## Background
Dairies, drinks plants and pharmaceutical works switch many small product lines from a control room. They need a compact, air-operated butterfly valve for hygienic 32 mm pipework. An outside solenoid valve sends air to it or lets the air out through one line. If air or power fails, the valve must shut unaided.

## Goals
- Turn the disc 90 ± 2 degrees between shut and open.
- On 5 bar air, have 20 N m at the disc into and out of the shut position, and 12 N m in between.
- Hold 10 bar in the line when shut.
- Leave at least 45% of the tube's bore area free when open.
- Show the disc's position from outside.
- With the air off, removing any one outer cover or fastener must not release stored energy.
- Run 200,000 strokes between overhauls.

## Constraints
- Both ends: clamp ferrules to ISO 2852, 50.5 mm across, gasket groove on a 43.5 mm circle, for tube 32 x 1.5 mm. Face to face at most 75 mm.
- Air supply 5 to 7 bar, port G1/8.
- Room: 95 x 95 mm in plan, 280 mm high with the pipe on top. Mass at most 4.5 kg.
- Daily washdown outside; cleaning inside at up to 85 °C. Wetted metal Ra 0.8 µm or better, suitable for food contact.
- 3,000 valves a year.
- The maker is a medium-sized fittings firm with general machining, grinding, welding, sheet metal work and assembly. It buys castings, forgings, mouldings, springs, heat treatment, coatings and standard parts from regular suppliers.

# The design

## What the seat and the air supply ask

The disc needs most torque as it enters and leaves the seat. Closing has only stored energy to draw on, and that is weakest exactly there. Opening has 5 bar, less whatever the closing spring takes back.

An 80 mm piston gives 5,027 mm² x 0.5 MPa = 2.5 kN at 5 bar, and 3.5 kN at 7 bar. The spring must share that force fairly with the air. The load cases are:

- 20 N m at the disc, both ways
- 10 bar on the shut disc: 707 mm² x 1 MPa = 0.71 kN
- 7 bar in the cylinder
- 7 bar with a blocked disc

## Turning a push into a quarter turn within 95 mm

| Choice | Taken | Alternative | Why it loses |
|---|---|---|---|
| Drive | Piston in line with the stem, helical slots and rollers | Rack and pinion across the stem | A 20 mm pinion radius needs 31 mm stroke. Two 8 mm end walls and a 12 mm piston leave 36 mm of the 95 for the compressed spring; this one is 52.5 mm solid |
| Slot | Varying lead | Constant lead | 1,150 N x 24.1 mm/rad = 28 N m, about 20 after friction: no margin |
| Spring | Round the piston's skirt | Beyond the skirt | Adds the skirt's 60 mm: 313 mm high |
| Body | Two bolted halves | One piece | The disc would have to be fastened to its stem in the product |
| Seat | Silicone | EPDM | EPDM swells in milk fat |

## A cam that is strong where the spring is weak

The piston moves 39.5 mm. The slots span 94 degrees, to allow for play in the drive. Their rise is 31.3 mm/rad at both ends and 16.9 midway. When shut, their round ends hang on the rollers and keep the piston 0.5 mm clear of the cap. The 3.5 mm of piston above each end carries half the spring's force, 575 N, at about 40 MPa.

The spring has 7 mm wire, 77 mm outside diameter and 5.5 working coils. At 13 N/mm it gives 1.15 kN shut and 1.66 kN open.

| Position | Torque before friction | Estimate after friction |
|---|---|---|
| Spring, into the seat | 1,150 N x 31.3 mm = 36 N m | 25 N m |
| Spring, midway | 1,407 N x 16.9 mm = 24 N m | 17 N m |
| 5 bar, out of the seat | 1,363 N x 31.3 mm = 43 N m | 32 N m |
| 5 bar, midway | 1,106 N x 16.9 mm = 19 N m | 14 N m |
| 5 bar, fully open | 849 N x 31.3 mm = 27 N m | 19 N m |

Friction takes a quarter to a third, so the followers are 16 mm rollers on needle bearings. Opening thrust goes into a thrust ball bearing; closing thrust goes through the coupling onto an acetal washer, which also bears the spring at rest.

## Keeping the piston from turning

Two rods at 23 mm radius take the reaction: 20 N m / 46 mm = 435 N each. When shut, the load acts about 45 mm from the base: 435 x 45 / 92 mm³ = 212 MPa in a 9.8 mm rod, and about three times that with the disc blocked at 7 bar, so the rods are hardened 420. The rods' holes in the piston are blind toward the air, so they need no seals.

## Sealing round a one-piece disc

The disc has a 30 mm spherical rim in a 28.6 mm seat bore. The rim is 4 mm thick, so its contact survives an angle error of asin(2/15) = 7.7 degrees. The halves meet metal to metal, which fixes the seat's squeeze at 12 to 14%. Pads of the seat press on the disc's shoulders round the stems, so there is no separate packing.

The stem drives through an 11 mm square: 20,000 / (0.2 x 10.95³) = 76 MPa shear, or 132 MPa equivalent. With the disc blocked at 7 bar, a 9.5 mm square would reach about 600 MPa, past the yield of the disc's super duplex steel.

## Getting past the pointer to the pipe

The bracket cannot rise straight from the actuator to the body's flange, because the coupling and pointer are in the way. It goes up behind them, steps forward below the pipe clamp and bolts to the flange. The pointer's tip swings through a window in it. Slotted screw holes set the shut position.

## Pieces and processes at 3,000 a year

| Piece | Material | Process | What it asks of the shape |
|---|---|---|---|
| Body half (2) | 316 | Forged, turned, milled, polished | One shape for both sides |
| Disc | Super duplex 2507 | Forged flat, solution annealed, turned, square milled, polished | Tapered hubs |
| Seat | Silicone | Compression moulded | Stem holes formed by slides; flash kept off the sealing band |
| Stem bush (2) | PTFE | Turned | 1.5 mm wall |
| Guide bush (2), shaft bush, head bush, thrust washer | Acetal | Turned from rod | Lead-in chamfers on the bushes |
| Bracket | 304, 2.5 mm | Laser cut, three bends, tumbled | 2.5 mm inside radius |
| Coupling | 304 | Turned, broached, cross-drilled | Through pilot hole for the broach |
| Pointer | PP | Injection moulded, reamed, tapped | 1 degree draft, cored lobes |
| Cylinder | 304 | Seamless tube, turned, honed, polished | Lead-ins for O-rings |
| Base, cap | 304 | Turned from slugs, drilled and tapped | Base's bearing seats cut in one chucking; two holes in the cap for a pin spanner, since no spring keeps it from turning under the air fitting |
| Piston | 7075-T6 | Turned, slots milled on an indexer, hard anodised | Round slot ends |
| Guide rod (2) | 420 | Hardened, ground | Nose to find its bush |
| Shaft | 304 | Turned, cross-drilled | Seats cut in one chucking |
| Cross pin, rollers (2) | 100Cr6 | Hardened, ground | Grinding stock |
| Spring | Spring steel | Coiled, ends ground, shot-peened, coated | 11.5 mm clear of solid when open |

Bought: thrust bearing 51103, two needle bearings HK 0810, O-rings, guide strip, circlips, snap ring, spring pin, breather plug, fasteners and label.

## Assembling against 1.15 kN

1. Weld the base into the cylinder. Press in and stake the rods; fit the shaft's O-ring and bush.
2. Build piston, shaft, cross pin and rollers as one group.
3. Load the spring and press the group home. The press is pinned to two holes in the piston's crown, which lines the bushes up with the rods.
4. Fit thrust washer, breather, coupling and spring pin. The rollers in the slot ends now hold the spring captive. Push the cap in and fit the snap ring; neither bears the spring.
5. Lower bracket and pointer together, screw the bracket on, then set the pointer.
6. Close the halves round disc, seat and bushes with the upper two bolts. Lower the valve into the coupling and fit the lower two through the bracket.

## Check against the brief

| Target | Verdict |
|---|---|
| Shuts unaided | The spring does it, with an estimated 25 N m against 20; force under friction to be tested |
| 90 ± 2 degrees | Not shown: estimates are 91.1 unloaded and 88.7 at 20 N m, but 88.0 with the shaft's end play at its largest |
| 20 N m at the seat, 12 between | To be tested: estimates 25 and 32 at the seat, 14 at the lowest point. Run dry, with the friction of 36 - 25 = 11 N m doubled, closing falls to about 14 and opening midway to about 9, both too little. The life test must show that the grease lasts, or piston and spring must grow |
| 10 bar shut | To be tested |
| 45% free | Met: about 360 of 660 mm², 55% |
| Position visible | Met: pointer |
| No energy released | Met as drawn, but not yet shown over tolerances and wear. A piston resting on the cap would drop about 1 mm when the cap came off; this one hangs on the rollers, and the cap comes off unloaded. With the disc jammed open, the coupling's pin would free the whole stroke, so it sits under the pointer, which must be loosened and lifted first. The thrust washer bears the spring at rest; its creep and the tolerances of pin, slots and cap eat into the 0.5 mm above the cap, so these must be added up and the creep tested |
| 200,000 strokes | To be tested |
| Ferrules, tube, G1/8 | Met: 50.5 mm across, groove on 43.5 mm, bore 29 mm, port 9.728 mm |
| Face to face 75 mm | Met: 67 mm |
| 95 x 95 x 280 mm | Met: about 85 x 85 x 253 mm |
| 4.5 kg | Met: about 4 kg |
| 5 to 7 bar | Cylinder hoop stress 0.7 x 80 / 5 = 11 MPa; at the snap ring's groove 3,519 N / 251 mm² = 14 MPa, plus about 90 in bending. 304 yields at about 200: met for the housing. A blocked disc is estimated at 383 MPa of the 450 it can bear, but at 490 without friction, so this stays open |
| Washdown, 85 °C, Ra 0.8 | To be tested; Ra 0.8 is called for in the bore, but must still be added for the disc's faces. Food contact isn't shown: suppliers must declare it for each wetted material |
| 3,000 a year | Processes chosen for it; capacity to be confirmed |

These are the weak spots:

- **Blocked disc.** At 7 bar the drive can give an estimated 58 N m, or 221 MPa shear in the square. That would twist 316. A thicker stem needs wider hubs to keep its sealing shoulders, and they would block more of the bore. So the disc is of super duplex 2507, which yields at about 450 MPa even at 100 °C, against 221 x √3 = 383, but costs more. Without friction the drive would give (3,519 - 1,150) N x 31.3 mm = 74 N m, or about 490 MPa, which is too much. Before release the square must grow, or a regulator at the port must hold the air to 6 bar, for about 385 MPa; neither is in the model yet. Then a blocked disc must be tested, and the coupling's softer socket checked for dents.
- **Angle.** Wind-up costs the last degrees. The spherical rim still seals, and the bracket's slots let the shut end be set right. Slots of 92.5 degrees would give 89.3 unloaded, but only 87.5 at 20 N m. Spanning 94, they add 1.5. The rollers' play in the slots' round ends adds 0.3 unloaded and takes 0.3 under load: 89.3 + 1.5 + 0.3 = 91.1, and 87.5 + 1.5 - 0.3 = 88.7. The longer slots and the 0.5 mm of stroke left above the cap cost about 3% of the torque. Another 0.4 mm of end play in the shaft would take 0.7 degrees more, down to the limit of 88, and the tolerances allow it. Thrust washers graded in thickness must narrow the play, and the angle must be measured.
- **Spring.** It works at 8 x 1,664 x 70 / (π x 7³) = 865 MPa when open, or about 990 with the coil's curvature, which is high for its life. So its wire is shot-peened, and a grade must be chosen that bears 200,000 strokes between 680 and 990 MPa.
- **Silicone.** It suits fats but is less at ease in hot caustic, so the seat is a wearing part. It must still last from one overhaul to the next in 85 °C cleaning, or be moulded in HNBR.

design.py (build123d, millimetres) builds the pieces and their assembly, and ends with product, the parts list, where each made piece names the folder of its shop programs. Its other words: bodies: what moves as one, the first standing still; joins: how the copies of a body hold; joints: a tree, each at 0 in the pose drawn; flexible: thin and springy; stops: copies that meet at the end of a range; followers: pushed along until they touch; springs: their two ends; order: each copy with the way it comes from, and how far; show: about six seconds of the product at work; set: formed after fitting; pushed: stays until it is moved on; yearly: how many are made in a year; spec: the ratings, loads, sizes and flows of such a product; tolerances: datums, sizes and fits that matter, by piece.

FILE: design.py
"""Sanitary butterfly valve for 32 mm tube with a spring-return pneumatic actuator, standing on its cap, shut."""
from math import asin, atan, cos, degrees, isclose, pi, radians, sin, tan

from build123d import *


EDGE, LEAD_IN, SEAL_LEAD = 0.3, 0.5, 1.5  # chamfers: open edges, ends that enter a fit, their length where an O-ring or barb passes
RUN, PLASTIC_RUN = 0.05, 0.1  # running clearances, off the shaft
PRESS, PLASTIC_PRESS, RING_PRESS = 0.02, 0.1, 0.01  # interferences: steel, plastic, bearing rings
BUSH_RUN = PLASTIC_RUN + PLASTIC_PRESS  # a pressed bush loses its interference from the running clearance
DRILL_POINT = 140

# Body halves
VALVE_Z = 214
BORE, NECK_D, NECK_R, HALF_L = 29, 32, 3, 33.5  # tube 32 x 1.5
FERRULE_D, FERRULE_RIM, FERRULE_TAPER, GASKET_CIRCLE, BEAD_R = 50.5, 2.85, 20, 43.5, 1.5  # clamp ferrule ISO 2852
BODY_D, FLANGE_T, FLAT = 78, 10, 35.5
HUB_D, HUB_H, HUB_R = 51.5, 13, 1
BOLT_CIRCLE, BOLT_HOLE = 67, 6.6
BOLT_XY = BOLT_CIRCLE / 2 * cos(radians(45))
RECESS_D, RECESS_H, LIP_CIRCLE = 40, 9, 35.5  # room of the seat and groove of its lip
CHANNEL_D, BUSH_D, BUSH_END = 13.6, 16, 29  # stem channel, blind at the top

# Disc and seat
DISC_D, DISC_T, SHOULDER, HUB_FLARE, WAIST_R, BLEND_R = 30, 4, 13, 25, 8, 2
STEM_D, STEM_END, SQUARE, SQUARE_L = 13, 52, 11, 16
SEAT_BORE, SEAT_HOLE, PAD_W = 28.6, 12, 16  # tight on the disc's rim and stems
PAD_SQUEEZE, SIDE_SQUEEZE, LIP_SQUEEZE, RIM_SQUEEZE = 1, 1.2, 1.5, 0.1  # 12 to 14% at pads, flanks, lips and the disc's rim
LIP_W, BACK_W = 2, 6  # beside its middle band the seat's back slopes away, as room for the squeezed rubber

# Cylinder, cap and base
ACTUATOR_D, ACTUATOR_H, TOP_R, FOOT_R = 85, 144, 2, 1.2
TUBE_L = ACTUATOR_H - TOP_R
LABEL_Z, LABEL_H, LABEL_SPAN, LABEL_T = 32.5, 90, 110, 0.1
SCREW_X = 35
CYLINDER_BORE, MOUTH_D, RING_GROOVE_D, RING_GROOVE_W, RING_Z = 80, 81, 83.1, 2.2, 3  # mouth and groove for snap ring SB 81
FUNNEL_D, FUNNEL_L = 81.5, 2.5  # the O-rings are smaller than the mouth, and close on this slope behind the groove
CAP_Z, CAP_T, CAP_RIM, AIR_ROOM_D, AIR_ROOM_H = 5, 8, 0.8, 64, 0.5  # the cap comes out for service
SPANNER_R, SPANNER_D, SPANNER_L = 20, 5, 4  # two holes hold the cap while the air fitting is tightened
PORT_D, PORT_PITCH = 9.728, 0.907  # air port ISO 228 G1/8
CAP_GROOVE_D, SEAL_GROOVE_D, SEAL_GROOVE_W, LAND = 74.9, 74.7, 3.8, 1.4  # O-rings 74 x 3: 15% squeeze at the cap, 12% sliding
BASE_T, BOSS_D, BOSS_H = 19, 62, 4  # the boss centres the spring and stops the piston
BASE_Z = ACTUATOR_H - BASE_T
SHAFT_HOLE, SLEEVE_D, SLEEVE_L = 17.4, 22, 9.5  # a bush keeps the shaft clear of its hole
GLAND_D, GLAND_W, GLAND_Z = 21, 3.3, 11.5  # for O-ring 17 x 2.5, closed by the bush
WELL_D, WELL_H, THRUST_D, THRUST_T, END_PLAY = 25.5, 2.5, 25, 1, 0.3  # well and thrust washer under the coupling
SCREW_PITCH, SCREW_CORE, SCREW_DRILL, SCREW_TAP = 1.25, 6.8, 13.7, 11.8  # blind M8, engaged 1.2 diameters
VENT_R, VENT_ANGLE, VENT_CORE, VENT_TAP = 24, 135, 4.2, 7  # the spring room breathes through a slot of the bracket

# Piston, cam, spring and shaft
SEAT_TORQUE = 20  # N m, into and out of the seat
STROKE, SWING, LOST_MOTION = 39.5, 90, 4
CAM_SWING = SWING + LOST_MOTION  # the cam makes up for the drive's play
CAM_START, CAM_END = -0.5, -CAM_SWING - 0.5  # shut, the slots' ends stop on the rollers; open, they run on a little past the stop
LEAD_GAIN = 0.3  # longer lead at both ends: 25 N m into the seat by spring; at 5 bar, 32 out of it, 14 midway and 19 fully open
CAP_GAP = 0.5  # the resting piston hangs on the rollers, so that the cap comes off unloaded
PISTON_Z = CAP_Z + CAP_T + CAP_GAP
PISTON_H = BASE_Z - STROKE - PISTON_Z
CROWN_D, CROWN_T, SKIRT_D, SKIRT_BORE = 79.3, 12, 61, 31  # 2.5 kN at 5 bar
BAND_GROOVE_D, BAND_GROOVE_W = 76.9, 4  # for a guide ring to ISO 10766
BAND_Z = CROWN_T - LAND - BAND_GROOVE_W
ARBOR_D, ARBOR_L = 6, 6  # holes in the crown, by which the assembly press holds the bushes in line with the rods
SPRING_D, WIRE, COILS, SPRING_FREE = 77, 7, 5.5, 192  # 1.15 kN shut, 1.66 kN open
SPRING_Z = PISTON_Z + CROWN_T
SPRING_L = BASE_Z + BOSS_H - SPRING_Z
ROD_R, ROD_ANGLE, ROD_D, ROD_L, NOSE_D, NOSE_L = 23, 45, 10, 72, 6.5, 3
ROD_SLIDE, ROD_SEAT = ROD_D - BUSH_RUN, ROD_D + PRESS
STAKE_D, STAKE_W, PUNCH_CIRCLE, PUNCH_R = 9, 1.5, 13, 0.6  # groove in the rod's end, and the ring punch that fills it
GUIDE_D, GUIDE_L, GUIDE_HOLE, GUIDE_DEPTH = 12, 10, 10.5, 55
BLEED_D, BLEED_Z = 2.5, 20  # lets air and grease out of the guide holes
BARB_D, BARB_L, BARB_GROOVE_D, BARB_GROOVE_W = 12.5, 2.2, 12.8, 2.5  # the barb keeps the rod from dragging its bush out
ROLLER_D, ROLLER_L, ROLLER_PLAY, PIN_D, PIN_L, PIN_RUN = 16, 11, 0.2, 8, 59, 0.01
CAM_Z, SLOT_W, SLOT_END_D = 74, 16.5, 16.6
SLOT_ANGLE = 0.6  # the slots are turned by half their play, so that the closing flank brings the disc right home
CAM_R = (SKIRT_BORE + ROLLER_L) / 2 + ROLLER_PLAY
CLIP_X, CLIP_GROOVE_D, CLIP_GROOVE_W = CAM_R + ROLLER_L / 2 + ROLLER_PLAY, 7, 0.95  # for DIN 6799 size 7
HEAD_D, HEAD_H, BUSH_HOLE, SHANK_D, SHAFT_D, SHAFT_L = 27, 16, 8.5, 25, 17, 94
SHAFT_Z = CAM_Z - HEAD_H / 2
BEARING_D, BEARING_W, RACE_T, OUTER_RING_BORE, POCKET_H = 30, 9, 3, 18, 2
BEARING_Z = BASE_Z + POCKET_H - END_PLAY - BEARING_W

# Coupling and pointer
COUPLING_Z = ACTUATOR_H - WELL_H + THRUST_T
COLLAR_D, SINK_D, CONE_Z, COLLAR_Z, COUPLING_TOP, DOWEL_Z = 18, 13, 163.5, 168, 175, 153  # the pointer covers the spring pin
SOCKET_L, PILOT_D, SQUARE_R = 19, 11.3, 2
POINTER_Z, POINTER_H, POINTER_D, POINTER_BORE, POINTER_BLEND, DRAFT = 150, 10, 30, 25, 0.6, 1
COUPLING_D = POINTER_BORE - PLASTIC_RUN
LOBE_R, LOBE_SPAN, LOBE_ANGLES = 18, 100, (55, 202)  # cams for position switches
TIP_X, TIP_R, BLADE_W, BLADE_T = 39.5, 1.2, 16, 2
CORE_W, CORES = 1.8, ((14, 27), (69, 27), (161, 82))  # start and span: the lobes are cored out from below
SET_ANGLE, SET_Z = LOBE_ANGLES[0], POINTER_Z + POINTER_H / 2  # set screw in the rear lobe
DIMPLE_D, DIMPLE_R = 3.1, 11.5  # for its tip, one to each flat of the square: for normally shut or open valves

# Bracket
SHEET, BEND_R, BRACKET_W = 2.5, 2.5, 83
FOOT_ARC, FOOT_FRONT, FOOT_HOLE = 43, 38.5, 33.5
SLOT_ENDS = ((21, 6), (35, 8.4))  # radius and width at each end: ISO 5211 flanges F04 to F07
WALL_Y, STEP_H, STEP_SLOPE, BRACKET_H, CORNER = 36.5, 23.5, 10, 58, 4
WINDOW_X, WINDOW_W = -26, 39.5  # the pointer swings into the window
WINDOW_Z, WINDOW_H, WINDOW_R = 8, 9, 1.5
NOTCH_D, EAR_HOLE = 54.5, 7
SCREW_HOLE, SCREW_SLOT = 9, 11  # slotted, to set the shaft in line with the stem

# Bought parts
BOLT_D, BOLT_L, BOLT_HEAD, BOLT_SOCKET, NUT = 6, 28, (10, 6), (5, 3.3), (10, 5.2)  # ISO 4762, ISO 4032
BOLT_CUP = 4  # the hollow end of a rolled thread
SCREW_D, SCREW_L, SCREW_HEAD, WASHER, WASHER_T = 8, 14, (13, 5.3), (8.4, 16), 1.6  # ISO 4017, ISO 7089
DOWEL_D, DOWEL_L, DOWEL_BORE, DOWEL_SLIT = 5, 24, 3, 0.5  # spring pin ISO 8752, as fitted
SET_D, SET_L, SET_SOCKET = 3, 6, (1.5, 2)  # ISO 4026
NEEDLE_BORE, NEEDLE_D, NEEDLE_L = 8.02, 12, 10  # drawn cup needle bearing HK 0810, as fitted
ROLLER_BORE = NEEDLE_D - PRESS  # its seat, 12 N6 to ISO 3245
SEAL, SHAFT_SEAL = (74, 3), (17, 2.5)
SNAP_RING, CIRCLIP = (77.5, RING_GROOVE_D, 2, 10), (CLIP_GROOVE_D, 14, 0.9, 5.8)  # bore, outside, thickness, gap
GUIDE_RING = (BAND_GROOVE_D, CYLINDER_BORE - PLASTIC_RUN, BAND_GROOVE_W - PLASTIC_RUN, 3)
VENT_D, VENT_L, VENT_PITCH, VENT_SLOT = 5, 5, 0.8, 1

CUT = Mode.SUBTRACT


def barrel(d, z0, z1, mode=Mode.ADD):
    """A round step or bore along z."""
    with Locations((0, 0, (z0 + z1) / 2)):
        Cylinder(d / 2, abs(z1 - z0), mode=mode)


def taper(d0, d1, z0, z1, mode=Mode.ADD):
    """A cone along z, from d0 at z0 to d1 at z1."""
    with Locations(Location((0, 0, (z0 + z1) / 2), (0 if z1 > z0 else 180, 0, 0))):
        Cone(d0 / 2, d1 / 2, abs(z1 - z0), mode=mode)


def ring(bore, outside, height, z=0):
    """A plain ring, or the room of a groove, from z upward."""
    with BuildPart() as plain:
        barrel(outside, z, z + height)
        barrel(bore, z, z + height, CUT)
    return plain.part


def blind_hole(d, z0, z1):
    """A hole drilled from z0 to z1, and the drill's point beyond."""
    point = d / 2 / tan(radians(DRILL_POINT / 2))
    barrel(d, z0, z1, CUT)
    taper(d, 0, z1, z1 + (point if z1 > z0 else -point), CUT)


def cross_hole(d, z, plane):
    """A hole right through at height z, square to the plane."""
    with Locations(Pos(0, 0, z) * plane.location):
        Hole(d / 2)


def radial(angle, z):
    """A place on the axis at height z, whose own z points outward at this angle."""
    return Location((0, 0, z), angle) * Rot(0, 90, 0)


def rims(piece, d, *heights):
    """The round edges of one diameter at these heights."""
    return [e for e in piece.edges().filter_by(GeomType.CIRCLE)
            if isclose(2 * e.radius, d) and any(isclose(e.arc_center.Z, z, abs_tol=1e-6) for z in heights)]


def corners(sketch, *points):
    """The corners of a sketch at these points."""
    return [sketch.vertices().sort_by_distance((*p, 0))[0] for p in points]


def make_body_half():
    """Joint face on z = 0, ferrule up, the stem leaves toward -y."""
    rim_z = HALF_L - FERRULE_RIM
    neck_z = rim_z - (FERRULE_D - NECK_D) / 2 * tan(radians(FERRULE_TAPER))
    with BuildPart() as half:
        with BuildSketch(Plane.XZ) as section:
            Polygon((0, 0), (BODY_D / 2, 0), (BODY_D / 2, FLANGE_T), (HUB_D / 2, FLANGE_T), (HUB_D / 2, HUB_H), (NECK_D / 2, HUB_H),
                    (NECK_D / 2, neck_z), (FERRULE_D / 2, rim_z), (FERRULE_D / 2, HALF_L), (0, HALF_L), align=None)
            fillet(corners(section, (NECK_D / 2, HUB_H), (NECK_D / 2, neck_z)), NECK_R)
            fillet(corners(section, (HUB_D / 2, FLANGE_T)), HUB_R)
        revolve()
        Hole(BORE / 2)
        barrel(RECESS_D, 0, RECESS_H, CUT)
        chamfer(rims(half, BODY_D, 0, FLANGE_T) + rims(half, HUB_D, HUB_H) + rims(half, FERRULE_D, HALF_L) + rims(half, RECESS_D, 0), EDGE)
        for circle, z in ((GASKET_CIRCLE, HALF_L), (LIP_CIRCLE, RECESS_H)):
            with Locations((0, 0, z)):
                Torus(circle / 2, BEAD_R, mode=CUT)
        with BuildSketch():  # stem channel, and the bushes' seats with their square shoulders
            SlotCenterToCenter(2 * BUSH_END, CHANNEL_D, rotation=90)
            Rectangle(CHANNEL_D, BODY_D / 2, align=(Align.CENTER, Align.MAX))
            Rectangle(BUSH_D, 2 * BUSH_END)
            split(bisect_by=Plane.YZ)
        revolve(axis=Axis.Y, mode=CUT)
        with GridLocations(2 * BOLT_XY, 2 * BOLT_XY, 2, 2):
            Hole(BOLT_HOLE / 2)
        split(bisect_by=Plane.XZ.offset(FLAT), keep=Keep.BOTTOM)
    return half.part


def disc_plate(d):
    """The plate with its spherical rim, and the hubs that taper into it."""
    reach = DISC_D / 2 + 3
    hub_r = DISC_T / 2 + reach * tan(radians(HUB_FLARE))
    with BuildPart() as plate:
        with BuildSketch(Plane.XZ) as hubs:
            Polygon((0, -reach), (hub_r, -reach), (DISC_T / 2, 0), (hub_r, reach), (0, reach), align=None)
            fillet(corners(hubs, (DISC_T / 2, 0)), WAIST_R)
        revolve()
        Box(2 * reach, DISC_T, 2 * reach)
        fillet([e for e in plate.edges() if abs(e.center().Z) < reach - 1 and abs(e.center().X) < hub_r], BLEND_R)
        Sphere(d / 2, mode=Mode.INTERSECT)
    return plate.part


def make_disc():
    """Stems along z, the square down."""
    with BuildPart() as disc:
        add(disc_plate(DISC_D))
        barrel(BODY_D, -SHOULDER, SHOULDER, Mode.INTERSECT)
        barrel(STEM_D - PLASTIC_RUN, SHOULDER, BUSH_END)
        barrel(STEM_D - PLASTIC_RUN, -SHOULDER, -STEM_END)
        chamfer(rims(disc, STEM_D - PLASTIC_RUN, BUSH_END, -STEM_END), LEAD_IN)
        with BuildSketch(Plane.XY.offset(-STEM_END)):
            Circle(STEM_D)
            Rectangle(SQUARE - RUN, SQUARE - RUN, mode=CUT)
        extrude(amount=SQUARE_L, mode=CUT)
    return disc.part


def make_seat():
    """As moulded, before it is squeezed; bore along z, stem holes along y."""
    side, back = RECESS_H + SIDE_SQUEEZE, RECESS_D / 2 + RIM_SQUEEZE
    with BuildPart() as seat:
        with BuildSketch(Plane.XZ) as section:
            Polygon((SEAT_BORE / 2, 0), (back, 0), (back, BACK_W / 2), ((LIP_CIRCLE + LIP_W) / 2, side), (SEAT_BORE / 2, side), align=None)
            fillet(corners(section, (SEAT_BORE / 2, side)), LEAD_IN)
            mirror(about=Plane.XZ)
            with Locations((LIP_CIRCLE / 2, 0)):  # lips
                SlotOverall(2 * (RECESS_H + BEAD_R + LIP_SQUEEZE), LIP_W, rotation=90)
        revolve()
        for plane in (Plane.XZ, Plane.ZX):  # pads between the disc's shoulders and the bushes
            with BuildSketch(plane.offset(SHOULDER - PAD_SQUEEZE)):
                Rectangle(PAD_W, 2 * side)
            extrude(amount=back)
        barrel(2 * back, -HUB_H, HUB_H, Mode.INTERSECT)
        cross_hole(SEAT_HOLE, 0, Plane.XZ)
    return seat.part


def make_stem_bush():
    length = BUSH_END - RECESS_D / 2
    with BuildPart() as bush:
        barrel(BUSH_D, 0, length)
        Hole(STEM_D / 2)
        chamfer(rims(bush, STEM_D, length), EDGE)
    return bush.part


def bracket_line():
    """The corners (y, z) of the sheet's middle: foot, wall, sloping step and upright."""
    mid = SHEET / 2
    wall, upright = WALL_Y - mid, FLANGE_T + mid
    step = STEP_H + (wall - upright) * tan(radians(STEP_SLOPE))
    return [(-FOOT_FRONT, mid), (wall, mid), (wall, STEP_H), (upright, step), (upright, BRACKET_H)]


def foot_slot():
    (x0, w0), (x1, w1) = SLOT_ENDS
    flare = degrees(asin((w1 - w0) / 2 / (x1 - x0)))
    with BuildSketch() as slot:
        with BuildLine():
            inner = CenterArc((x0, 0), w0 / 2, 90 + flare, 180 - 2 * flare)
            outer = CenterArc((x1, 0), w1 / 2, -90 - flare, 180 + 2 * flare)
            Line(inner @ 1, outer @ 0)
            Line(outer @ 1, inner @ 0)
        make_face()
    return slot.sketch


def make_bracket():
    """The foot's underside on z = 0."""
    with BuildPart() as bracket:
        with BuildSketch(Plane.YZ):
            with BuildLine():
                FilletPolyline(bracket_line(), radius=BEND_R + SHEET / 2)
            trace(line_width=SHEET)
        extrude(amount=BRACKET_W / 2, both=True)
        chamfer(bracket.edges().filter_by(Axis.Y).group_by(Axis.Z)[-1], CORNER)
        with BuildSketch():  # round front, shaft hole, screw holes and tapered slots
            Rectangle(2 * FOOT_ARC, FOOT_ARC, align=(Align.CENTER, Align.MAX))
            Circle(FOOT_ARC, mode=CUT)
            Circle(FOOT_HOLE / 2)
            with PolarLocations(SCREW_X, 2):
                SlotOverall(SCREW_SLOT, SCREW_HOLE, rotation=90)
            with PolarLocations(0, 4, 45):
                add(foot_slot())
        extrude(amount=SHEET, mode=CUT)
        with BuildSketch(Plane.XZ.offset(-WALL_Y)), Locations((WINDOW_X, WINDOW_Z)):
            RectangleRounded(WINDOW_W, WINDOW_H, WINDOW_R, align=Align.MIN)
        extrude(amount=SHEET, mode=CUT)
        with BuildSketch(Plane.XZ.offset(-FLANGE_T - SHEET)), Locations((0, VALVE_Z - ACTUATOR_H)):  # round the valve's hub
            Circle(NOTCH_D / 2)
            with Locations((-BOLT_XY, -BOLT_XY), (BOLT_XY, -BOLT_XY)):
                Circle(EAR_HOLE / 2)
        extrude(amount=SHEET, mode=CUT)
    return bracket.part


def make_coupling():
    cone, collar, top = (z - COUPLING_Z for z in (CONE_Z, COLLAR_Z, COUPLING_TOP))
    with BuildPart() as coupling:
        with BuildSketch(Plane.XZ):
            Polygon((0, 0), (COUPLING_D / 2, 0), (COUPLING_D / 2, cone), (COLLAR_D / 2, collar), (COLLAR_D / 2, top), (0, top), align=None)
        revolve()
        barrel(SHAFT_D, 0, SOCKET_L, CUT)
        chamfer(rims(coupling, COLLAR_D, top) + rims(coupling, COUPLING_D, 0) + rims(coupling, SHAFT_D, 0), EDGE)
        with BuildSketch():  # square socket and what is left of its pilot hole
            Circle(PILOT_D / 2)
            RectangleRounded(SQUARE, SQUARE, SQUARE_R)
        extrude(amount=top, mode=CUT)
        taper(SINK_D, 0, top, top - SINK_D / 2, CUT)
        cross_hole(DOWEL_D, DOWEL_Z - COUPLING_Z, Plane.XZ)
        with Locations([radial(SET_ANGLE + turn, SET_Z - COUPLING_Z) for turn in range(0, 360, SWING)]):
            barrel(DIMPLE_D, DIMPLE_R, COUPLING_D, CUT)
    return coupling.part


def pointer_blank():
    """The top face, which is the mould's parting, on z = 0."""
    with BuildPart() as pointer:
        with BuildSketch() as outline:
            Circle(POINTER_D / 2)
            for angle in LOBE_ANGLES:
                with BuildLine():
                    arc = CenterArc((0, 0), LOBE_R, angle - LOBE_SPAN / 2, LOBE_SPAN)
                    Polyline(arc @ 1, (0, 0), arc @ 0)
                make_face()
            fillet(outline.edges().filter_by(GeomType.LINE).vertices(), POINTER_BLEND)
        extrude(amount=-POINTER_H)
        draft(pointer.faces().filter_by(Axis.Z, reverse=True), Plane.XY, -DRAFT)
        with BuildSketch():  # blade
            with BuildLine():
                Polyline((-TIP_X, -TIP_R), (-POINTER_D / 2, -BLADE_W / 2), (-POINTER_D / 2, BLADE_W / 2), (-TIP_X, TIP_R))
                CenterArc((-TIP_X, 0), TIP_R, 90, 180)
            make_face()
        extrude(amount=-BLADE_T)
        with BuildSketch(Plane.XY.offset(-POINTER_H)):
            for start, span in CORES:
                with BuildLine(mode=Mode.PRIVATE):
                    arc = CenterArc((0, 0), (POINTER_BORE / 2 + LOBE_R) / 2, start, span)
                SlotArc(arc, CORE_W)
        extrude(amount=POINTER_H - BLADE_T, taper=DRAFT, mode=CUT)
        fillet(pointer.edges(Select.LAST).group_by(Axis.Z)[-1], POINTER_BLEND)
    return pointer.part


def make_pointer():
    with BuildPart() as pointer:
        add(pointer_blank())
        Hole(POINTER_BORE / 2)
        with Locations(radial(SET_ANGLE, -POINTER_H / 2)):
            barrel(SET_D, 0, POINTER_D, CUT)
    return pointer.part

def make_cylinder():
    with BuildPart() as tube:
        barrel(ACTUATOR_D, 0, TUBE_L)
        Hole(CYLINDER_BORE / 2)
        barrel(MOUTH_D, 0, CAP_Z, CUT)
        barrel(RING_GROOVE_D, RING_Z, RING_Z + RING_GROOVE_W, CUT)
        fillet(rims(tube, ACTUATOR_D, 0), FOOT_R)
        for z in (0, CAP_Z):  # the O-rings pass the mouth and the groove's edge
            taper(FUNNEL_D, CYLINDER_BORE, z, z + FUNNEL_L, CUT)
    return tube.part

def base_blank():
    """Welded into the tube, whose round shoulder it forms. The face that stops the piston on z = 0."""
    with BuildPart() as base:
        barrel(ACTUATOR_D, 0, BASE_T)
        fillet(rims(base, ACTUATOR_D, BASE_T), TOP_R)
        split(bisect_by=Plane.XY.offset(BASE_T - TOP_R))
        barrel(CYLINDER_BORE - RUN, BOSS_H, BASE_T - TOP_R)
        barrel(BOSS_D, 0, BOSS_H)
        Hole(SHAFT_HOLE / 2)
        barrel(BEARING_D, 0, POCKET_H, CUT)
        barrel(SLEEVE_D, 0, GLAND_Z, CUT)
        barrel(GLAND_D, GLAND_Z, GLAND_Z + GLAND_W, CUT)
        barrel(WELL_D, BASE_T - WELL_H, BASE_T, CUT)
        chamfer(rims(base, BOSS_D, 0) + rims(base, CYLINDER_BORE - RUN, BOSS_H), LEAD_IN)
        chamfer(rims(base, BEARING_D, 0) + rims(base, SLEEVE_D, POCKET_H), EDGE)
        with PolarLocations(ROD_R, 2, ROD_ANGLE):
            Hole(ROD_D / 2)
        with PolarLocations(SCREW_X, 2):
            barrel(SCREW_CORE, BASE_T, BASE_T - SCREW_DRILL, CUT)
            barrel(SCREW_D, BASE_T, BASE_T - SCREW_TAP, CUT)
        with PolarLocations(VENT_R, 1, VENT_ANGLE):
            Hole(VENT_CORE / 2)
            barrel(VENT_D, BASE_T, BASE_T - VENT_TAP, CUT)
    return base.part


def make_base():
    """Staked: a ring punch has driven metal from the outer face into the groove of each rod."""
    with BuildPart() as base:
        add(base_blank())
        with PolarLocations(ROD_R, 2, ROD_ANGLE):
            with Locations((0, 0, BASE_T)):
                Torus(PUNCH_CIRCLE / 2, PUNCH_R, mode=CUT)
            add(ring(STAKE_D, PUNCH_CIRCLE, STAKE_W, BASE_T - LAND - STAKE_W))
    return base.part


def make_cap():
    """The air holds its rim on the snap ring; its recess spreads the air under the piston."""
    with BuildPart() as cap:
        barrel(MOUTH_D - 2 * RUN, 0, CAP_RIM)
        barrel(CYLINDER_BORE - 2 * RUN, CAP_RIM, CAP_T)
        chamfer(rims(cap, CYLINDER_BORE - 2 * RUN, CAP_T), LEAD_IN)
        add(ring(CAP_GROOVE_D, MOUTH_D, SEAL_GROOVE_W, CAP_T - LAND - SEAL_GROOVE_W), mode=CUT)
        barrel(AIR_ROOM_D, CAP_T - AIR_ROOM_H, CAP_T, CUT)
        Hole(PORT_D / 2)
        with PolarLocations(SPANNER_R, 2):
            blind_hole(SPANNER_D, 0, SPANNER_L)
    return cap.part


def cam_rise(angle):
    """The height of the slot's middle line, from the shut end at angle 0."""
    share = angle / CAM_SWING
    return STROKE * (share + LEAD_GAIN * sin(2 * pi * share) / (2 * pi))


def cam_slope(angle):
    """Its rise for each radian."""
    return STROKE / radians(CAM_SWING) * (1 + LEAD_GAIN * cos(2 * pi * angle / CAM_SWING))


def cam_slot():
    """A right-handed helical slot with round ends: the room that a roller sweeps, in sections square to its path."""
    radii = [CAM_R + (SKIRT_D - SKIRT_BORE) / 6 * k for k in range(-2, 3)]
    with BuildPart() as slot:
        for angle in (CAM_START + (CAM_END - CAM_START) * k / 16 for k in range(17)):
            slope = cam_slope(angle)
            flank = [(r, SLOT_W / 2 / cos(atan(slope / r) - atan(slope / CAM_R))) for r in radii]
            with BuildSketch(Plane((0, 0, cam_rise(angle)), x_dir=(1, 0, 0), z_dir=(0, CAM_R, slope)).rotated((0, 0, angle))):
                with BuildLine():
                    upper, lower = (Spline([(r, side * w) for r, w in flank]) for side in (1, -1))
                    Line(upper @ 0, lower @ 0)
                    Line(upper @ 1, lower @ 1)
                make_face()
        loft()
        with Locations([radial(angle, cam_rise(angle)) for angle in (CAM_START, CAM_END)]):
            barrel(SLOT_END_D, 0, SKIRT_D)
    return slot.part


def piston_blank():
    """The turned cup, with grooves for O-ring and guide ring round its crown."""
    with BuildPart() as piston:
        barrel(CROWN_D, 0, CROWN_T)
        barrel(SKIRT_D, CROWN_T, PISTON_H)
        barrel(SKIRT_BORE, CROWN_T, PISTON_H, CUT)
        chamfer(rims(piston, CROWN_D, 0, CROWN_T), LEAD_IN)
        chamfer(rims(piston, SKIRT_D, PISTON_H) + rims(piston, SKIRT_BORE, PISTON_H), EDGE)
        add(ring(SEAL_GROOVE_D, CYLINDER_BORE, SEAL_GROOVE_W, LAND), mode=CUT)
        add(ring(BAND_GROOVE_D, CYLINDER_BORE, BAND_GROOVE_W, BAND_Z), mode=CUT)
    return piston.part


def make_piston():
    """Two cam slots in the skirt, and two guide holes between them."""
    with BuildPart() as piston:
        add(piston_blank())
        with PolarLocations(ROD_R, 2, ROD_ANGLE):
            blind_hole(ARBOR_D, 0, ARBOR_L)
            blind_hole(GUIDE_HOLE, PISTON_H, PISTON_H - GUIDE_DEPTH)
            barrel(GUIDE_D, PISTON_H, PISTON_H - GUIDE_L, CUT)
            barrel(BARB_GROOVE_D, PISTON_H - GUIDE_L, PISTON_H - GUIDE_L + BARB_GROOVE_W, CUT)
            with Locations(radial(0, BLEED_Z)):
                barrel(BLEED_D, 0, ROD_D, CUT)
        chamfer(rims(piston, GUIDE_D, PISTON_H), EDGE)
        slot = cam_slot()
        with Locations((0, 0, CAM_Z - PISTON_Z)), PolarLocations(0, 2, SLOT_ANGLE):
            add(slot, mode=CUT)
    return piston.part


def make_guide_rod():
    with BuildPart() as rod:
        taper(NOSE_D, ROD_SLIDE, 0, NOSE_L)
        barrel(ROD_SLIDE, NOSE_L, ROD_L - BASE_T)
        barrel(ROD_SEAT, ROD_L - BASE_T, ROD_L)
        chamfer(rims(rod, ROD_SEAT, ROD_L), EDGE)
        add(ring(STAKE_D, PUNCH_CIRCLE, STAKE_W, ROD_L - LAND - STAKE_W), mode=CUT)
    return rod.part


def make_guide_bush():
    with BuildPart() as bush:
        taper(BARB_D - 2 * LEAD_IN, BARB_D, 0, SEAL_LEAD)
        barrel(BARB_D, SEAL_LEAD, BARB_L)
        barrel(GUIDE_D + PLASTIC_PRESS, BARB_L, GUIDE_L)
        Hole(ROD_D / 2)
        chamfer(rims(bush, ROD_D, GUIDE_L), EDGE)
    return bush.part


def make_shaft():
    """Head, shank, bearing seat and tail; the shank's shoulder backs the thrust bearing."""
    shoulder = BEARING_Z - SHAFT_Z
    with BuildPart() as shaft:
        barrel(HEAD_D + PLASTIC_PRESS, 0, HEAD_H)
        barrel(SHANK_D, HEAD_H, shoulder)
        barrel(SHAFT_D + RING_PRESS, shoulder, shoulder + BEARING_W - RACE_T)
        barrel(SHAFT_D - RUN, shoulder, SHAFT_L - SEAL_LEAD)
        taper(SHAFT_D - RUN, SHAFT_D - 2 * LEAD_IN, SHAFT_L - SEAL_LEAD, SHAFT_L)
        chamfer(rims(shaft, HEAD_D + PLASTIC_PRESS, 0, HEAD_H), LEAD_IN)
        cross_hole(PIN_D, HEAD_H / 2, Plane.YZ)
        cross_hole(DOWEL_D, DOWEL_Z - SHAFT_Z, Plane.XZ)
    return shaft.part


def make_shaft_bush():
    with BuildPart() as bush:
        barrel(SLEEVE_D + PLASTIC_PRESS, 0, SLEEVE_L)
        Hole((SHAFT_D - RUN + BUSH_RUN) / 2)
        chamfer(bush.edges().filter_by(GeomType.CIRCLE), LEAD_IN)
    return bush.part


def make_head_bush():
    with BuildPart() as bush:
        barrel(SKIRT_BORE - BUSH_RUN, 0, HEAD_H)
        Hole(HEAD_D / 2)
        chamfer(rims(bush, SKIRT_BORE - BUSH_RUN, 0, HEAD_H), LEAD_IN)
        cross_hole(BUSH_HOLE, HEAD_H / 2, Plane.YZ)
    return bush.part


def make_cross_pin():
    with BuildPart() as pin:
        barrel(PIN_D - PIN_RUN, -PIN_L / 2, PIN_L / 2)
        chamfer(pin.edges().filter_by(GeomType.CIRCLE), LEAD_IN)
        for side in (1, -1):
            barrel(PIN_D, side * CLIP_X, side * (CLIP_X + CLIP_GROOVE_W), CUT)
            barrel(CLIP_GROOVE_D, side * CLIP_X, side * (CLIP_X + CLIP_GROOVE_W))
    return pin.part


def make_roller():
    with BuildPart() as roller:
        Cylinder(ROLLER_D / 2, ROLLER_L)
        Hole(ROLLER_BORE / 2)
        chamfer(roller.edges().filter_by(GeomType.CIRCLE), EDGE)
    return roller.part


def make_thrust_washer():
    return ring(SHAFT_HOLE, THRUST_D, THRUST_T)


def make_spring():
    return ring(SPRING_D - 2 * WIRE, SPRING_D, SPRING_L)


def split_ring(bore, outside, height, gap):
    """Snap ring, E-clip or slotted spring pin"""
    with BuildPart() as clip:
        with BuildSketch():
            Circle(outside / 2)
            Circle(bore / 2, mode=CUT)
            Rectangle(outside, gap, align=(Align.MIN, Align.CENTER), mode=CUT)
        extrude(amount=height)
    return clip.part


def o_ring(bore, cord):
    with BuildPart() as seal:
        Torus((bore + cord) / 2, cord / 2)
    return seal.part


def hexagon(flats, height):
    with BuildPart() as head:
        barrel(1.16 * flats, 0, height)
        chamfer(head.edges().filter_by(GeomType.CIRCLE), 0.085 * flats)
        with BuildSketch():
            RegularPolygon(flats / 2, 6, major_radius=False)
        extrude(amount=height, mode=Mode.INTERSECT)
    return head.part


def make_nut():
    with BuildPart() as nut:
        add(hexagon(*NUT))
        Hole(BOLT_D / 2)
    return nut.part


def make_bracket_screw():
    with BuildPart() as screw:
        add(hexagon(*SCREW_HEAD))
        barrel(SCREW_D, 0, -SCREW_L)
        chamfer(rims(screw, SCREW_D, -SCREW_L), LEAD_IN)
    return screw.part


def socket(flats, depth, z):
    """The room of a hexagon key, from z downward."""
    with BuildPart() as room:
        with BuildSketch(Plane.XY.offset(z)):
            RegularPolygon(flats / 2, 6, major_radius=False)
        extrude(amount=-depth)
    return room.part


def make_body_bolt():
    head_d, head_h = BOLT_HEAD
    with BuildPart() as bolt:
        barrel(head_d, 0, head_h)
        barrel(BOLT_D, 0, -BOLT_L)
        chamfer(rims(bolt, head_d, head_h) + rims(bolt, BOLT_D, -BOLT_L), LEAD_IN)
        taper(BOLT_CUP, BOLT_CUP - 2 * EDGE, -BOLT_L, EDGE - BOLT_L, CUT)
        add(socket(*BOLT_SOCKET, head_h), mode=CUT)
    return bolt.part


def make_set_screw():
    with BuildPart() as screw:
        barrel(SET_D, 0, -SET_L)
        chamfer(rims(screw, SET_D, -SET_L), EDGE)
        add(socket(*SET_SOCKET, 0), mode=CUT)
    return screw.part


def make_vent_plug():
    with BuildPart() as plug:
        barrel(VENT_D, 0, -VENT_L)
        Box(VENT_D, VENT_SLOT, 2 * VENT_SLOT, mode=CUT)
        Hole(VENT_D / 4)
    return plug.part


def make_label():
    with BuildPart() as label:
        with BuildSketch(Plane.XZ), Locations((ACTUATOR_D / 2, 0)):
            Rectangle(LABEL_T, LABEL_H, align=Align.MIN)
        revolve(revolution_arc=LABEL_SPAN)
    return label.part


if __name__ == "__main__":
    half, stem_bush, roller, bolt, nut = make_body_half(), make_stem_bush(), make_roller(), make_body_bolt(), make_nut()
    rod, guide_bush, screw = make_guide_rod(), make_guide_bush(), make_bracket_screw()
    seal, washer, circlip = o_ring(*SEAL), ring(*WASHER, WASHER_T), split_ring(*CIRCLIP)
    needles = ring(NEEDLE_BORE, NEEDLE_D, NEEDLE_L)
    front = Location((0, 0, VALVE_Z), (90, 0, 0))
    back = front * Rot(0, 180, 0)
    rods = PolarLocations(ROD_R, 2, ROD_ANGLE).locations
    screws = [Pos(x, 0, ACTUATOR_H + SHEET) for x in (-SCREW_X, SCREW_X)]
    pin_ends = [radial(angle, CAM_Z) for angle in (0, 180)]
    bolts = [(x, y) for y in (BOLT_XY, -BOLT_XY) for x in (-BOLT_XY, BOLT_XY)]
    assembly = Compound(children=[
        Location() * make_cylinder(),  # Cylinder-1
        Pos(0, 0, BASE_Z) * make_base(),  # Base-1
        *[place * Pos(0, 0, ACTUATOR_H - ROD_L) * rod for place in rods],  # Guide rod
        Pos(0, 0, BASE_Z + POCKET_H - RACE_T) * ring(OUTER_RING_BORE, BEARING_D, RACE_T),  # Bearing outer ring-1
        Pos(0, 0, BEARING_Z) * ring(SHAFT_D, BEARING_D, BEARING_W - RACE_T),  # Bearing inner ring-1
        Pos(0, 0, BASE_Z + GLAND_Z - SLEEVE_L) * make_shaft_bush(),  # Shaft bush-1
        Pos(0, 0, BASE_Z + GLAND_Z + GLAND_W / 2) * o_ring(*SHAFT_SEAL),  # Shaft O-ring-1
        Rot(0, 0, VENT_ANGLE) * Pos(VENT_R, 0, ACTUATOR_H) * make_vent_plug(),  # Vent plug-1
        Pos(0, 0, SPRING_Z) * make_spring(),  # Spring-1
        Pos(0, 0, PISTON_Z) * make_piston(),  # Piston-1
        Pos(0, 0, PISTON_Z + LAND + SEAL_GROOVE_W / 2) * seal,  # O-ring-1
        Pos(0, 0, PISTON_Z + BAND_Z) * split_ring(*GUIDE_RING),  # Guide ring-1
        *[place * Pos(0, 0, PISTON_Z + PISTON_H - GUIDE_L) * guide_bush for place in rods],  # Guide bush
        Pos(0, 0, SHAFT_Z) * make_shaft(),  # Shaft-1
        Pos(0, 0, SHAFT_Z) * make_head_bush(),  # Head bush-1
        pin_ends[0] * make_cross_pin(),  # Cross pin-1
        *[place * Pos(0, 0, CAM_R) * roller for place in pin_ends],  # Roller
        *[place * Pos(0, 0, CAM_R - NEEDLE_L / 2) * needles for place in pin_ends],  # Needle bearing
        *[place * Location((0, 0, CLIP_X), 135) * circlip for place in pin_ends],  # Circlip
        Pos(0, 0, CAP_Z) * make_cap(),  # Cap-1
        Pos(0, 0, CAP_Z + CAP_T - LAND - SEAL_GROOVE_W / 2) * seal,  # O-ring-2
        Pos(0, 0, RING_Z) * split_ring(*SNAP_RING),  # Snap ring-1
        Pos(0, 0, ACTUATOR_H - WELL_H) * make_thrust_washer(),  # Thrust washer-1
        Pos(0, 0, COUPLING_Z) * make_coupling(),  # Coupling-1
        Location((0, DOWEL_L / 2, DOWEL_Z), (90, 0, 90)) * split_ring(DOWEL_BORE, DOWEL_D + PRESS, DOWEL_L, DOWEL_SLIT),  # Spring pin-1
        Pos(0, 0, POINTER_Z + POINTER_H) * make_pointer(),  # Pointer-1
        radial(SET_ANGLE, SET_Z) * Pos(0, 0, DIMPLE_R + SET_L) * make_set_screw(),  # Set screw-1
        Pos(0, 0, ACTUATOR_H) * make_bracket(),  # Bracket-1
        *[place * washer for place in screws],  # Washer
        *[place * Pos(0, 0, WASHER_T) * screw for place in screws],  # Bracket screw, thread lock
        front * half,  # Body half-1
        back * half,  # Body half-2
        front * make_seat(),  # Seat-1
        Pos(0, 0, VALVE_Z) * make_disc(),  # Disc-1
        *[Location((0, 0, VALVE_Z), (turn, 0, 0)) * Pos(0, 0, -BUSH_END) * stem_bush for turn in (0, 180)],  # Stem bush
        *[back * Pos(-x, y, FLANGE_T + (SHEET if y < 0 else 0)) * bolt for x, y in bolts],  # Body bolt
        *[front * Location((x, y, FLANGE_T), 30) * nut for x, y in bolts],  # Nut
        Location((0, 0, LABEL_Z), -90 - LABEL_SPAN / 2) * make_label(),  # Label-1
    ])

UP, DOWN, FRONT, BACK, LEFT, RIGHT = [0, 0, 1], [0, 0, -1], [0, -1, 0], [0, 1, 0], [-1, 0, 0], [1, 0, 0]
product = {
    "name": "Pneumatic sanitary butterfly valve",
    "yearly": 3000,
    "pieces": {
        "Body half": {"folder": "body_half", "material": "stainless steel 316", "finish": "polished stainless steel"},
        "Disc": {"folder": "disc", "material": "stainless steel 2507 (super duplex)", "finish": "polished stainless steel"},
        "Seat": {"folder": "seat", "material": "silicone", "finish": "#9a2c14 rubber"},
        "Stem bush": {"folder": "stem_bush", "material": "PTFE", "finish": "white plastic"},
        "Bracket": {"folder": "bracket", "material": "stainless steel 304", "finish": "stainless steel"},
        "Coupling": {"folder": "coupling", "material": "stainless steel 304", "finish": "stainless steel"},
        "Pointer": {"folder": "pointer", "material": "PP", "finish": "#c8240f plastic"},
        "Thrust washer": {"folder": "thrust_washer", "material": "acetal (POM)", "finish": "white plastic"},
        "Cylinder": {"folder": "cylinder", "material": "stainless steel 304", "finish": "polished stainless steel"},
        "Base": {"folder": "base", "material": "stainless steel 304", "finish": "polished stainless steel", "set": True},
        "Cap": {"folder": "cap", "material": "stainless steel 304", "finish": "stainless steel",
                "threads": [{"male": False, "d": PORT_D, "pitch": PORT_PITCH, "from": [0, 0, 0], "to": [0, 0, CAP_T - AIR_ROOM_H]}]},
        "Piston": {"folder": "piston", "material": "aluminium 7075-T6", "finish": "anodised aluminium"},
        "Guide rod": {"folder": "guide_rod", "material": "stainless steel 420", "finish": "stainless steel"},
        "Guide bush": {"folder": "guide_bush", "material": "acetal (POM)", "finish": "white plastic"},
        "Shaft": {"folder": "shaft", "material": "stainless steel 304", "finish": "stainless steel"},
        "Head bush": {"folder": "head_bush", "material": "acetal (POM)", "finish": "white plastic"},
        "Shaft bush": {"folder": "shaft_bush", "material": "acetal (POM)", "finish": "white plastic"},
        "Cross pin": {"folder": "cross_pin", "material": "bearing steel 100Cr6", "finish": "steel"},
        "Roller": {"folder": "roller", "material": "bearing steel 100Cr6", "finish": "steel"},
        "Spring": {"folder": "spring", "material": "spring steel", "finish": "zinc steel"},
        "Bearing outer ring": {"bought": "thrust ball bearing 51103", "material": "bearing steel 100Cr6", "finish": "steel"},
        "Bearing inner ring": {"bought": "thrust ball bearing 51103", "material": "bearing steel 100Cr6", "finish": "steel"},  # with the balls
        "Needle bearing": {"bought": "drawn cup needle bearing HK 0810", "material": "bearing steel 100Cr6", "finish": "steel"},
        "Guide ring": {"bought": "piston guide strip ISO 10766 4 x 1.55", "material": "PTFE", "finish": "brown plastic", "flexible": True},
        "O-ring": {"bought": "ORING 74x3", "material": "rubber NBR"},
        "Shaft O-ring": {"bought": "ORING 17x2.5", "material": "rubber NBR"},
        "Circlip": {"bought": "DIN6799 7", "material": "stainless spring steel 301", "finish": "stainless steel"},
        "Snap ring": {"bought": "snap ring for bores SB 81", "material": "stainless spring steel 301", "finish": "stainless steel", "flexible": True},
        "Spring pin": {"bought": "slotted spring pin ISO 8752 5x24", "material": "stainless spring steel 301", "finish": "stainless steel"},
        "Vent plug": {"bought": "sintered breather plug M5, thread lock", "material": "sintered stainless steel", "finish": "stainless steel",
                      "threads": [{"male": True, "d": VENT_D, "pitch": VENT_PITCH, "from": [0, 0, 0], "to": [0, 0, -VENT_L]}]},
        "Bracket screw, thread lock": {"bought": "ISO4017 M8x14", "material": "stainless steel 304", "finish": "stainless steel"},
        "Washer": {"bought": "ISO7089 M8", "material": "stainless steel 304", "finish": "stainless steel"},
        "Body bolt": {"bought": "ISO4762 M6x28", "material": "stainless steel 304", "finish": "stainless steel"},
        "Nut": {"bought": "ISO4032 M6", "material": "stainless steel 304", "finish": "stainless steel"},
        "Set screw": {"bought": "ISO4026 M3x6", "material": "stainless steel 304", "finish": "stainless steel"},
        "Label": {"bought": "self-adhesive polyester label 82 x 90", "material": "PET", "finish": "#e6eaf2 plastic"},
    },

    "bodies": {
        "frame": ["Cylinder-1"],
        "piston": ["Piston-1", "O-ring-1", "Guide ring-1", "Guide bush-1", "Guide bush-2"],
        "shaft": ["Shaft-1", "Head bush-1", "Cross pin-1", "Circlip-1", "Circlip-2", "Bearing inner ring-1", "Coupling-1",
                  "Spring pin-1", "Pointer-1", "Set screw-1", "Disc-1"],  # disc and cross pin are sliding fits that turn with it
        "right roller": ["Roller-1", "Needle bearing-1"],
        "left roller": ["Roller-2", "Needle bearing-2"],
    },

    "joins": [
        ["Base-1", "Cylinder-1", "weld"],  # TIG all round, polished flush
        ["Guide rod-1", "Base-1", "press"], ["Guide rod-2", "Base-1", "press"],
        ["Base-1", "Guide rod-1", "stake"], ["Base-1", "Guide rod-2", "stake"], ["Shaft bush-1", "Base-1", "press"],
        ["Guide bush-1", "Piston-1", "press"], ["Guide bush-2", "Piston-1", "press"],
        ["Guide bush-1", "Piston-1", "snap"], ["Guide bush-2", "Piston-1", "snap"],
        ["Bearing inner ring-1", "Shaft-1", "press"],  # the outer ring lies in its pocket, and is unloaded on the spring's stroke
        ["Needle bearing-1", "Roller-1", "press"], ["Needle bearing-2", "Roller-2", "press"],
        ["Head bush-1", "Shaft-1", "press"], ["Spring pin-1", "Shaft-1", "press"], ["Spring pin-1", "Coupling-1", "press"],
        ["Label-1", "Cylinder-1", "glue"],
        ["Seat-1", "Body half-1", "press"], ["Seat-1", "Body half-2", "press"],  # squeezed between the halves by the body bolts
    ],
    "joints": [
        {"name": "stroke", "type": "slide", "on": "frame", "moves": "piston", "at": [0, 0, PISTON_Z], "axis": UP, "range": [0, STROKE]},
        {"name": "turn", "type": "hinge", "on": "frame", "moves": "shaft", "at": [0, 0, BASE_Z], "axis": DOWN, "range": [0, CAM_SWING]},
        {"name": "right roll", "type": "hinge", "on": "shaft", "moves": "right roller", "at": [CAM_R, 0, CAM_Z], "axis": RIGHT},
        {"name": "left roll", "type": "hinge", "on": "shaft", "moves": "left roller", "at": [-CAM_R, 0, CAM_Z], "axis": LEFT},
    ],
    "followers": [{"joint": "turn", "between": ["Roller-1", "Piston-1"], "pushed": True}],  # the slots push the rollers both ways
    "stops": [{"joint": "stroke", "at": 0, "between": ["Piston-1", "Roller-1"]},
              {"joint": "stroke", "at": STROKE, "between": ["Piston-1", "Base-1"]}],
    "springs": [{"copy": "Spring-1", "from": ["piston", [0, 0, SPRING_Z]], "to": ["frame", [0, 0, SPRING_Z + SPRING_L]]}],
    "order": [
        {"put": ["Cylinder-1"]},
        {"put": ["Base-1"], "from": UP, "travel": 30},
        {"put": ["Guide rod-1", "Guide rod-2"], "from": DOWN, "travel": 150},  # pressed in flush, and staked from outside
        {"put": ["Shaft O-ring-1"], "from": DOWN, "travel": 150},
        {"put": ["Shaft bush-1"], "from": DOWN, "travel": 150},
        {"put": ["Spring-1"], "from": DOWN, "travel": 150},  # at its free length it stands out of the tube
        {"group": "drive", "steps": [
            {"put": ["Shaft-1"]},
            {"put": ["Bearing outer ring-1", "Bearing inner ring-1"], "from": UP, "travel": 45},
            {"put": ["Head bush-1"], "from": DOWN, "travel": 30},
            {"put": ["Piston-1"], "from": DOWN, "travel": 30},
            {"put": ["Guide bush-1", "Guide bush-2"], "from": UP, "travel": 90},
            {"put": ["Cross pin-1"], "from": RIGHT, "travel": 80},
            {"group": "right", "steps": [{"put": ["Roller-1"]}, {"put": ["Needle bearing-1"], "from": RIGHT, "travel": 20}]},
            {"group": "left", "steps": [{"put": ["Roller-2"]}, {"put": ["Needle bearing-2"], "from": LEFT, "travel": 20}]},
            {"put": ["@right"], "from": RIGHT, "travel": 30},
            {"put": ["@left"], "from": LEFT, "travel": 30},
            {"put": ["Circlip-1"], "from": [0, -1, -1], "travel": 35},  # along the slot
            {"put": ["Circlip-2"], "from": [0, 1, -1], "travel": 35},
            {"put": ["Guide ring-1", "O-ring-1"], "from": DOWN, "travel": 20}]},
        # greased, and pushed home against the spring by a press whose arbor is pinned to the crown and whose table is pinned to the base
        {"put": ["@drive"], "from": DOWN, "travel": 170},
        {"put": ["Thrust washer-1", "Vent plug-1"], "from": UP, "travel": 30},
        {"put": ["Coupling-1"], "from": UP, "travel": 30},
        {"put": ["Spring pin-1"], "from": FRONT, "travel": 60},  # the press lets go: the rollers in the slots' ends keep the spring captive
        {"group": "end cap", "steps": [{"put": ["Cap-1"]}, {"put": ["O-ring-2"], "from": UP, "travel": 20}]},
        {"put": ["@end cap"], "from": DOWN, "travel": 30},
        {"put": ["Snap ring-1"], "from": DOWN, "travel": 20},  # neither the ring nor the cap bears the spring
        {"group": "mount", "steps": [  # washers and screws go in afterwards, with the loose pointer turned aside
            {"put": ["Bracket-1"]},
            {"put": ["Washer-1", "Washer-2"], "from": UP, "travel": 60},
            {"put": ["Bracket screw, thread lock-1", "Bracket screw, thread lock-2"], "from": UP, "travel": 70}]},
        {"put": ["@mount", "Pointer-1"], "from": UP, "travel": 50},  # lowered together, the pointer under the bracket's step
        {"put": ["Set screw-1"], "from": [cos(radians(SET_ANGLE)), sin(radians(SET_ANGLE)), 0], "travel": 10},
        {"group": "valve", "steps": [
            {"put": ["Disc-1"]},
            {"put": ["Seat-1"], "from": DOWN, "travel": 80},  # up the long stem, then squeezed oval over the pivot
            {"put": ["Stem bush-1"], "from": DOWN, "travel": 40},
            {"put": ["Stem bush-2"], "from": UP, "travel": 20},
            {"put": ["Body half-2"], "from": BACK, "travel": 30},
            {"put": ["Body half-1"], "from": FRONT, "travel": 30},
            {"put": ["Body bolt-1", "Body bolt-2"], "from": BACK, "travel": 60},
            {"put": ["Nut-1", "Nut-2"], "from": FRONT, "travel": 30}]},
        {"put": ["@valve"], "from": UP, "travel": 50},
        {"put": ["Body bolt-3", "Body bolt-4"], "from": BACK, "travel": 60},
        {"put": ["Nut-3", "Nut-4"], "from": FRONT, "travel": 40},
        {"put": ["Label-1"], "from": FRONT, "travel": 30},
    ],
    "show": [{"move": {"stroke": STROKE}, "seconds": 2.5}, {"move": {"stroke": STROKE}, "seconds": 1}, {"move": {"stroke": 0}, "seconds": 2.5}],
    "tolerances": {
        "Body half": {"features": [{"at": [BORE / 2, 0, HALF_L / 2], "size": "H11", "ra": 0.8}]},
        "Disc": {"features": [{"at": [(STEM_D - PLASTIC_RUN) / 2, 0, RECESS_D / 2], "size": "h8", "ra": 0.6}]},
        "Cylinder": {"features": [{"at": [CYLINDER_BORE / 2, 0, SPRING_Z], "size": "H9", "ra": 0.4}]},
        # the places of faces and pin holes keep the shaft's end play between 0.1 and 0.7
        "Base": {"datums": [[ROD_R, 0, BASE_T], [SLEEVE_D / 2, 0, SLEEVE_L]],
                 "features": [{"at": [BEARING_D / 2, 0, POCKET_H / 2], "size": "H7", "ra": 0.8},
                              {"at": [SHANK_D / 2, 0, POCKET_H], "place": 0.03}, {"at": [GLAND_D / 2, 0, BASE_T - WELL_H], "place": 0.03}]},
        "Shaft": {"datums": [[0, 0, 0], [SHAFT_D / 2, 0, BEARING_Z - SHAFT_Z + RACE_T]],
                  "features": [{"at": [SHAFT_D / 2, 0, BEARING_Z - SHAFT_Z + RACE_T], "size": "js6", "ra": 0.8},
                               {"at": [GLAND_D / 2, 0, BEARING_Z - SHAFT_Z], "place": 0.03},
                               {"at": [0, 0, DOWEL_Z - SHAFT_Z], "d": DOWEL_D, "position": 0.1}]},
        "Coupling": {"datums": [[GLAND_D / 2, 0, 0], [SHAFT_D / 2, 0, SOCKET_L / 2]],
                     "features": [{"at": [0, GLAND_D / 2, DOWEL_Z - COUPLING_Z], "d": DOWEL_D, "position": 0.1}]},
        "Guide rod": {"features": [{"at": [ROD_SEAT / 2, 0, ROD_L - BASE_T / 2], "size": [0, 0.01], "ra": 0.8},
                                   {"at": [ROD_SLIDE / 2, 0, ROD_L / 2], "size": "h7", "ra": 0.4}]},
        "Cross pin": {"features": [{"at": [(PIN_D - PIN_RUN) / 2, 0, CAM_R], "size": "js5", "ra": 0.2}]},  # raceway of the needles
        "Roller": {"features": [{"at": [ROLLER_BORE / 2, 0, 0], "size": "H6", "ra": 0.4}]},  # grips and sizes the drawn cup
    },
    "spec": {
        "size": [85, 85, 255], "grams": 4000,
        "mates": [["Cap-1", "G1/8"]],
        "work": [{"drive": "stroke", "by": "fluid", "out": "turn", "travel": SWING, "newtons": 1000 * SEAT_TORQUE,
                  "rated": 2500}],  # 5 bar on the piston
        "loads": [{"joint": "turn", "newton_metres": SEAT_TORQUE}, {"in": "Cylinder-1", "bar": 7}, {"in": "Body half-1", "bar": 10}],
        "flows": [{"of": "water", "bar": 10, "in": [0, 2 - HALF_L, VALVE_Z], "out": [0, HALF_L - 2, VALVE_Z],
                   "open": {"stroke": STROKE}, "shut": {"stroke": 0}, "bore": 21}],
    },
}
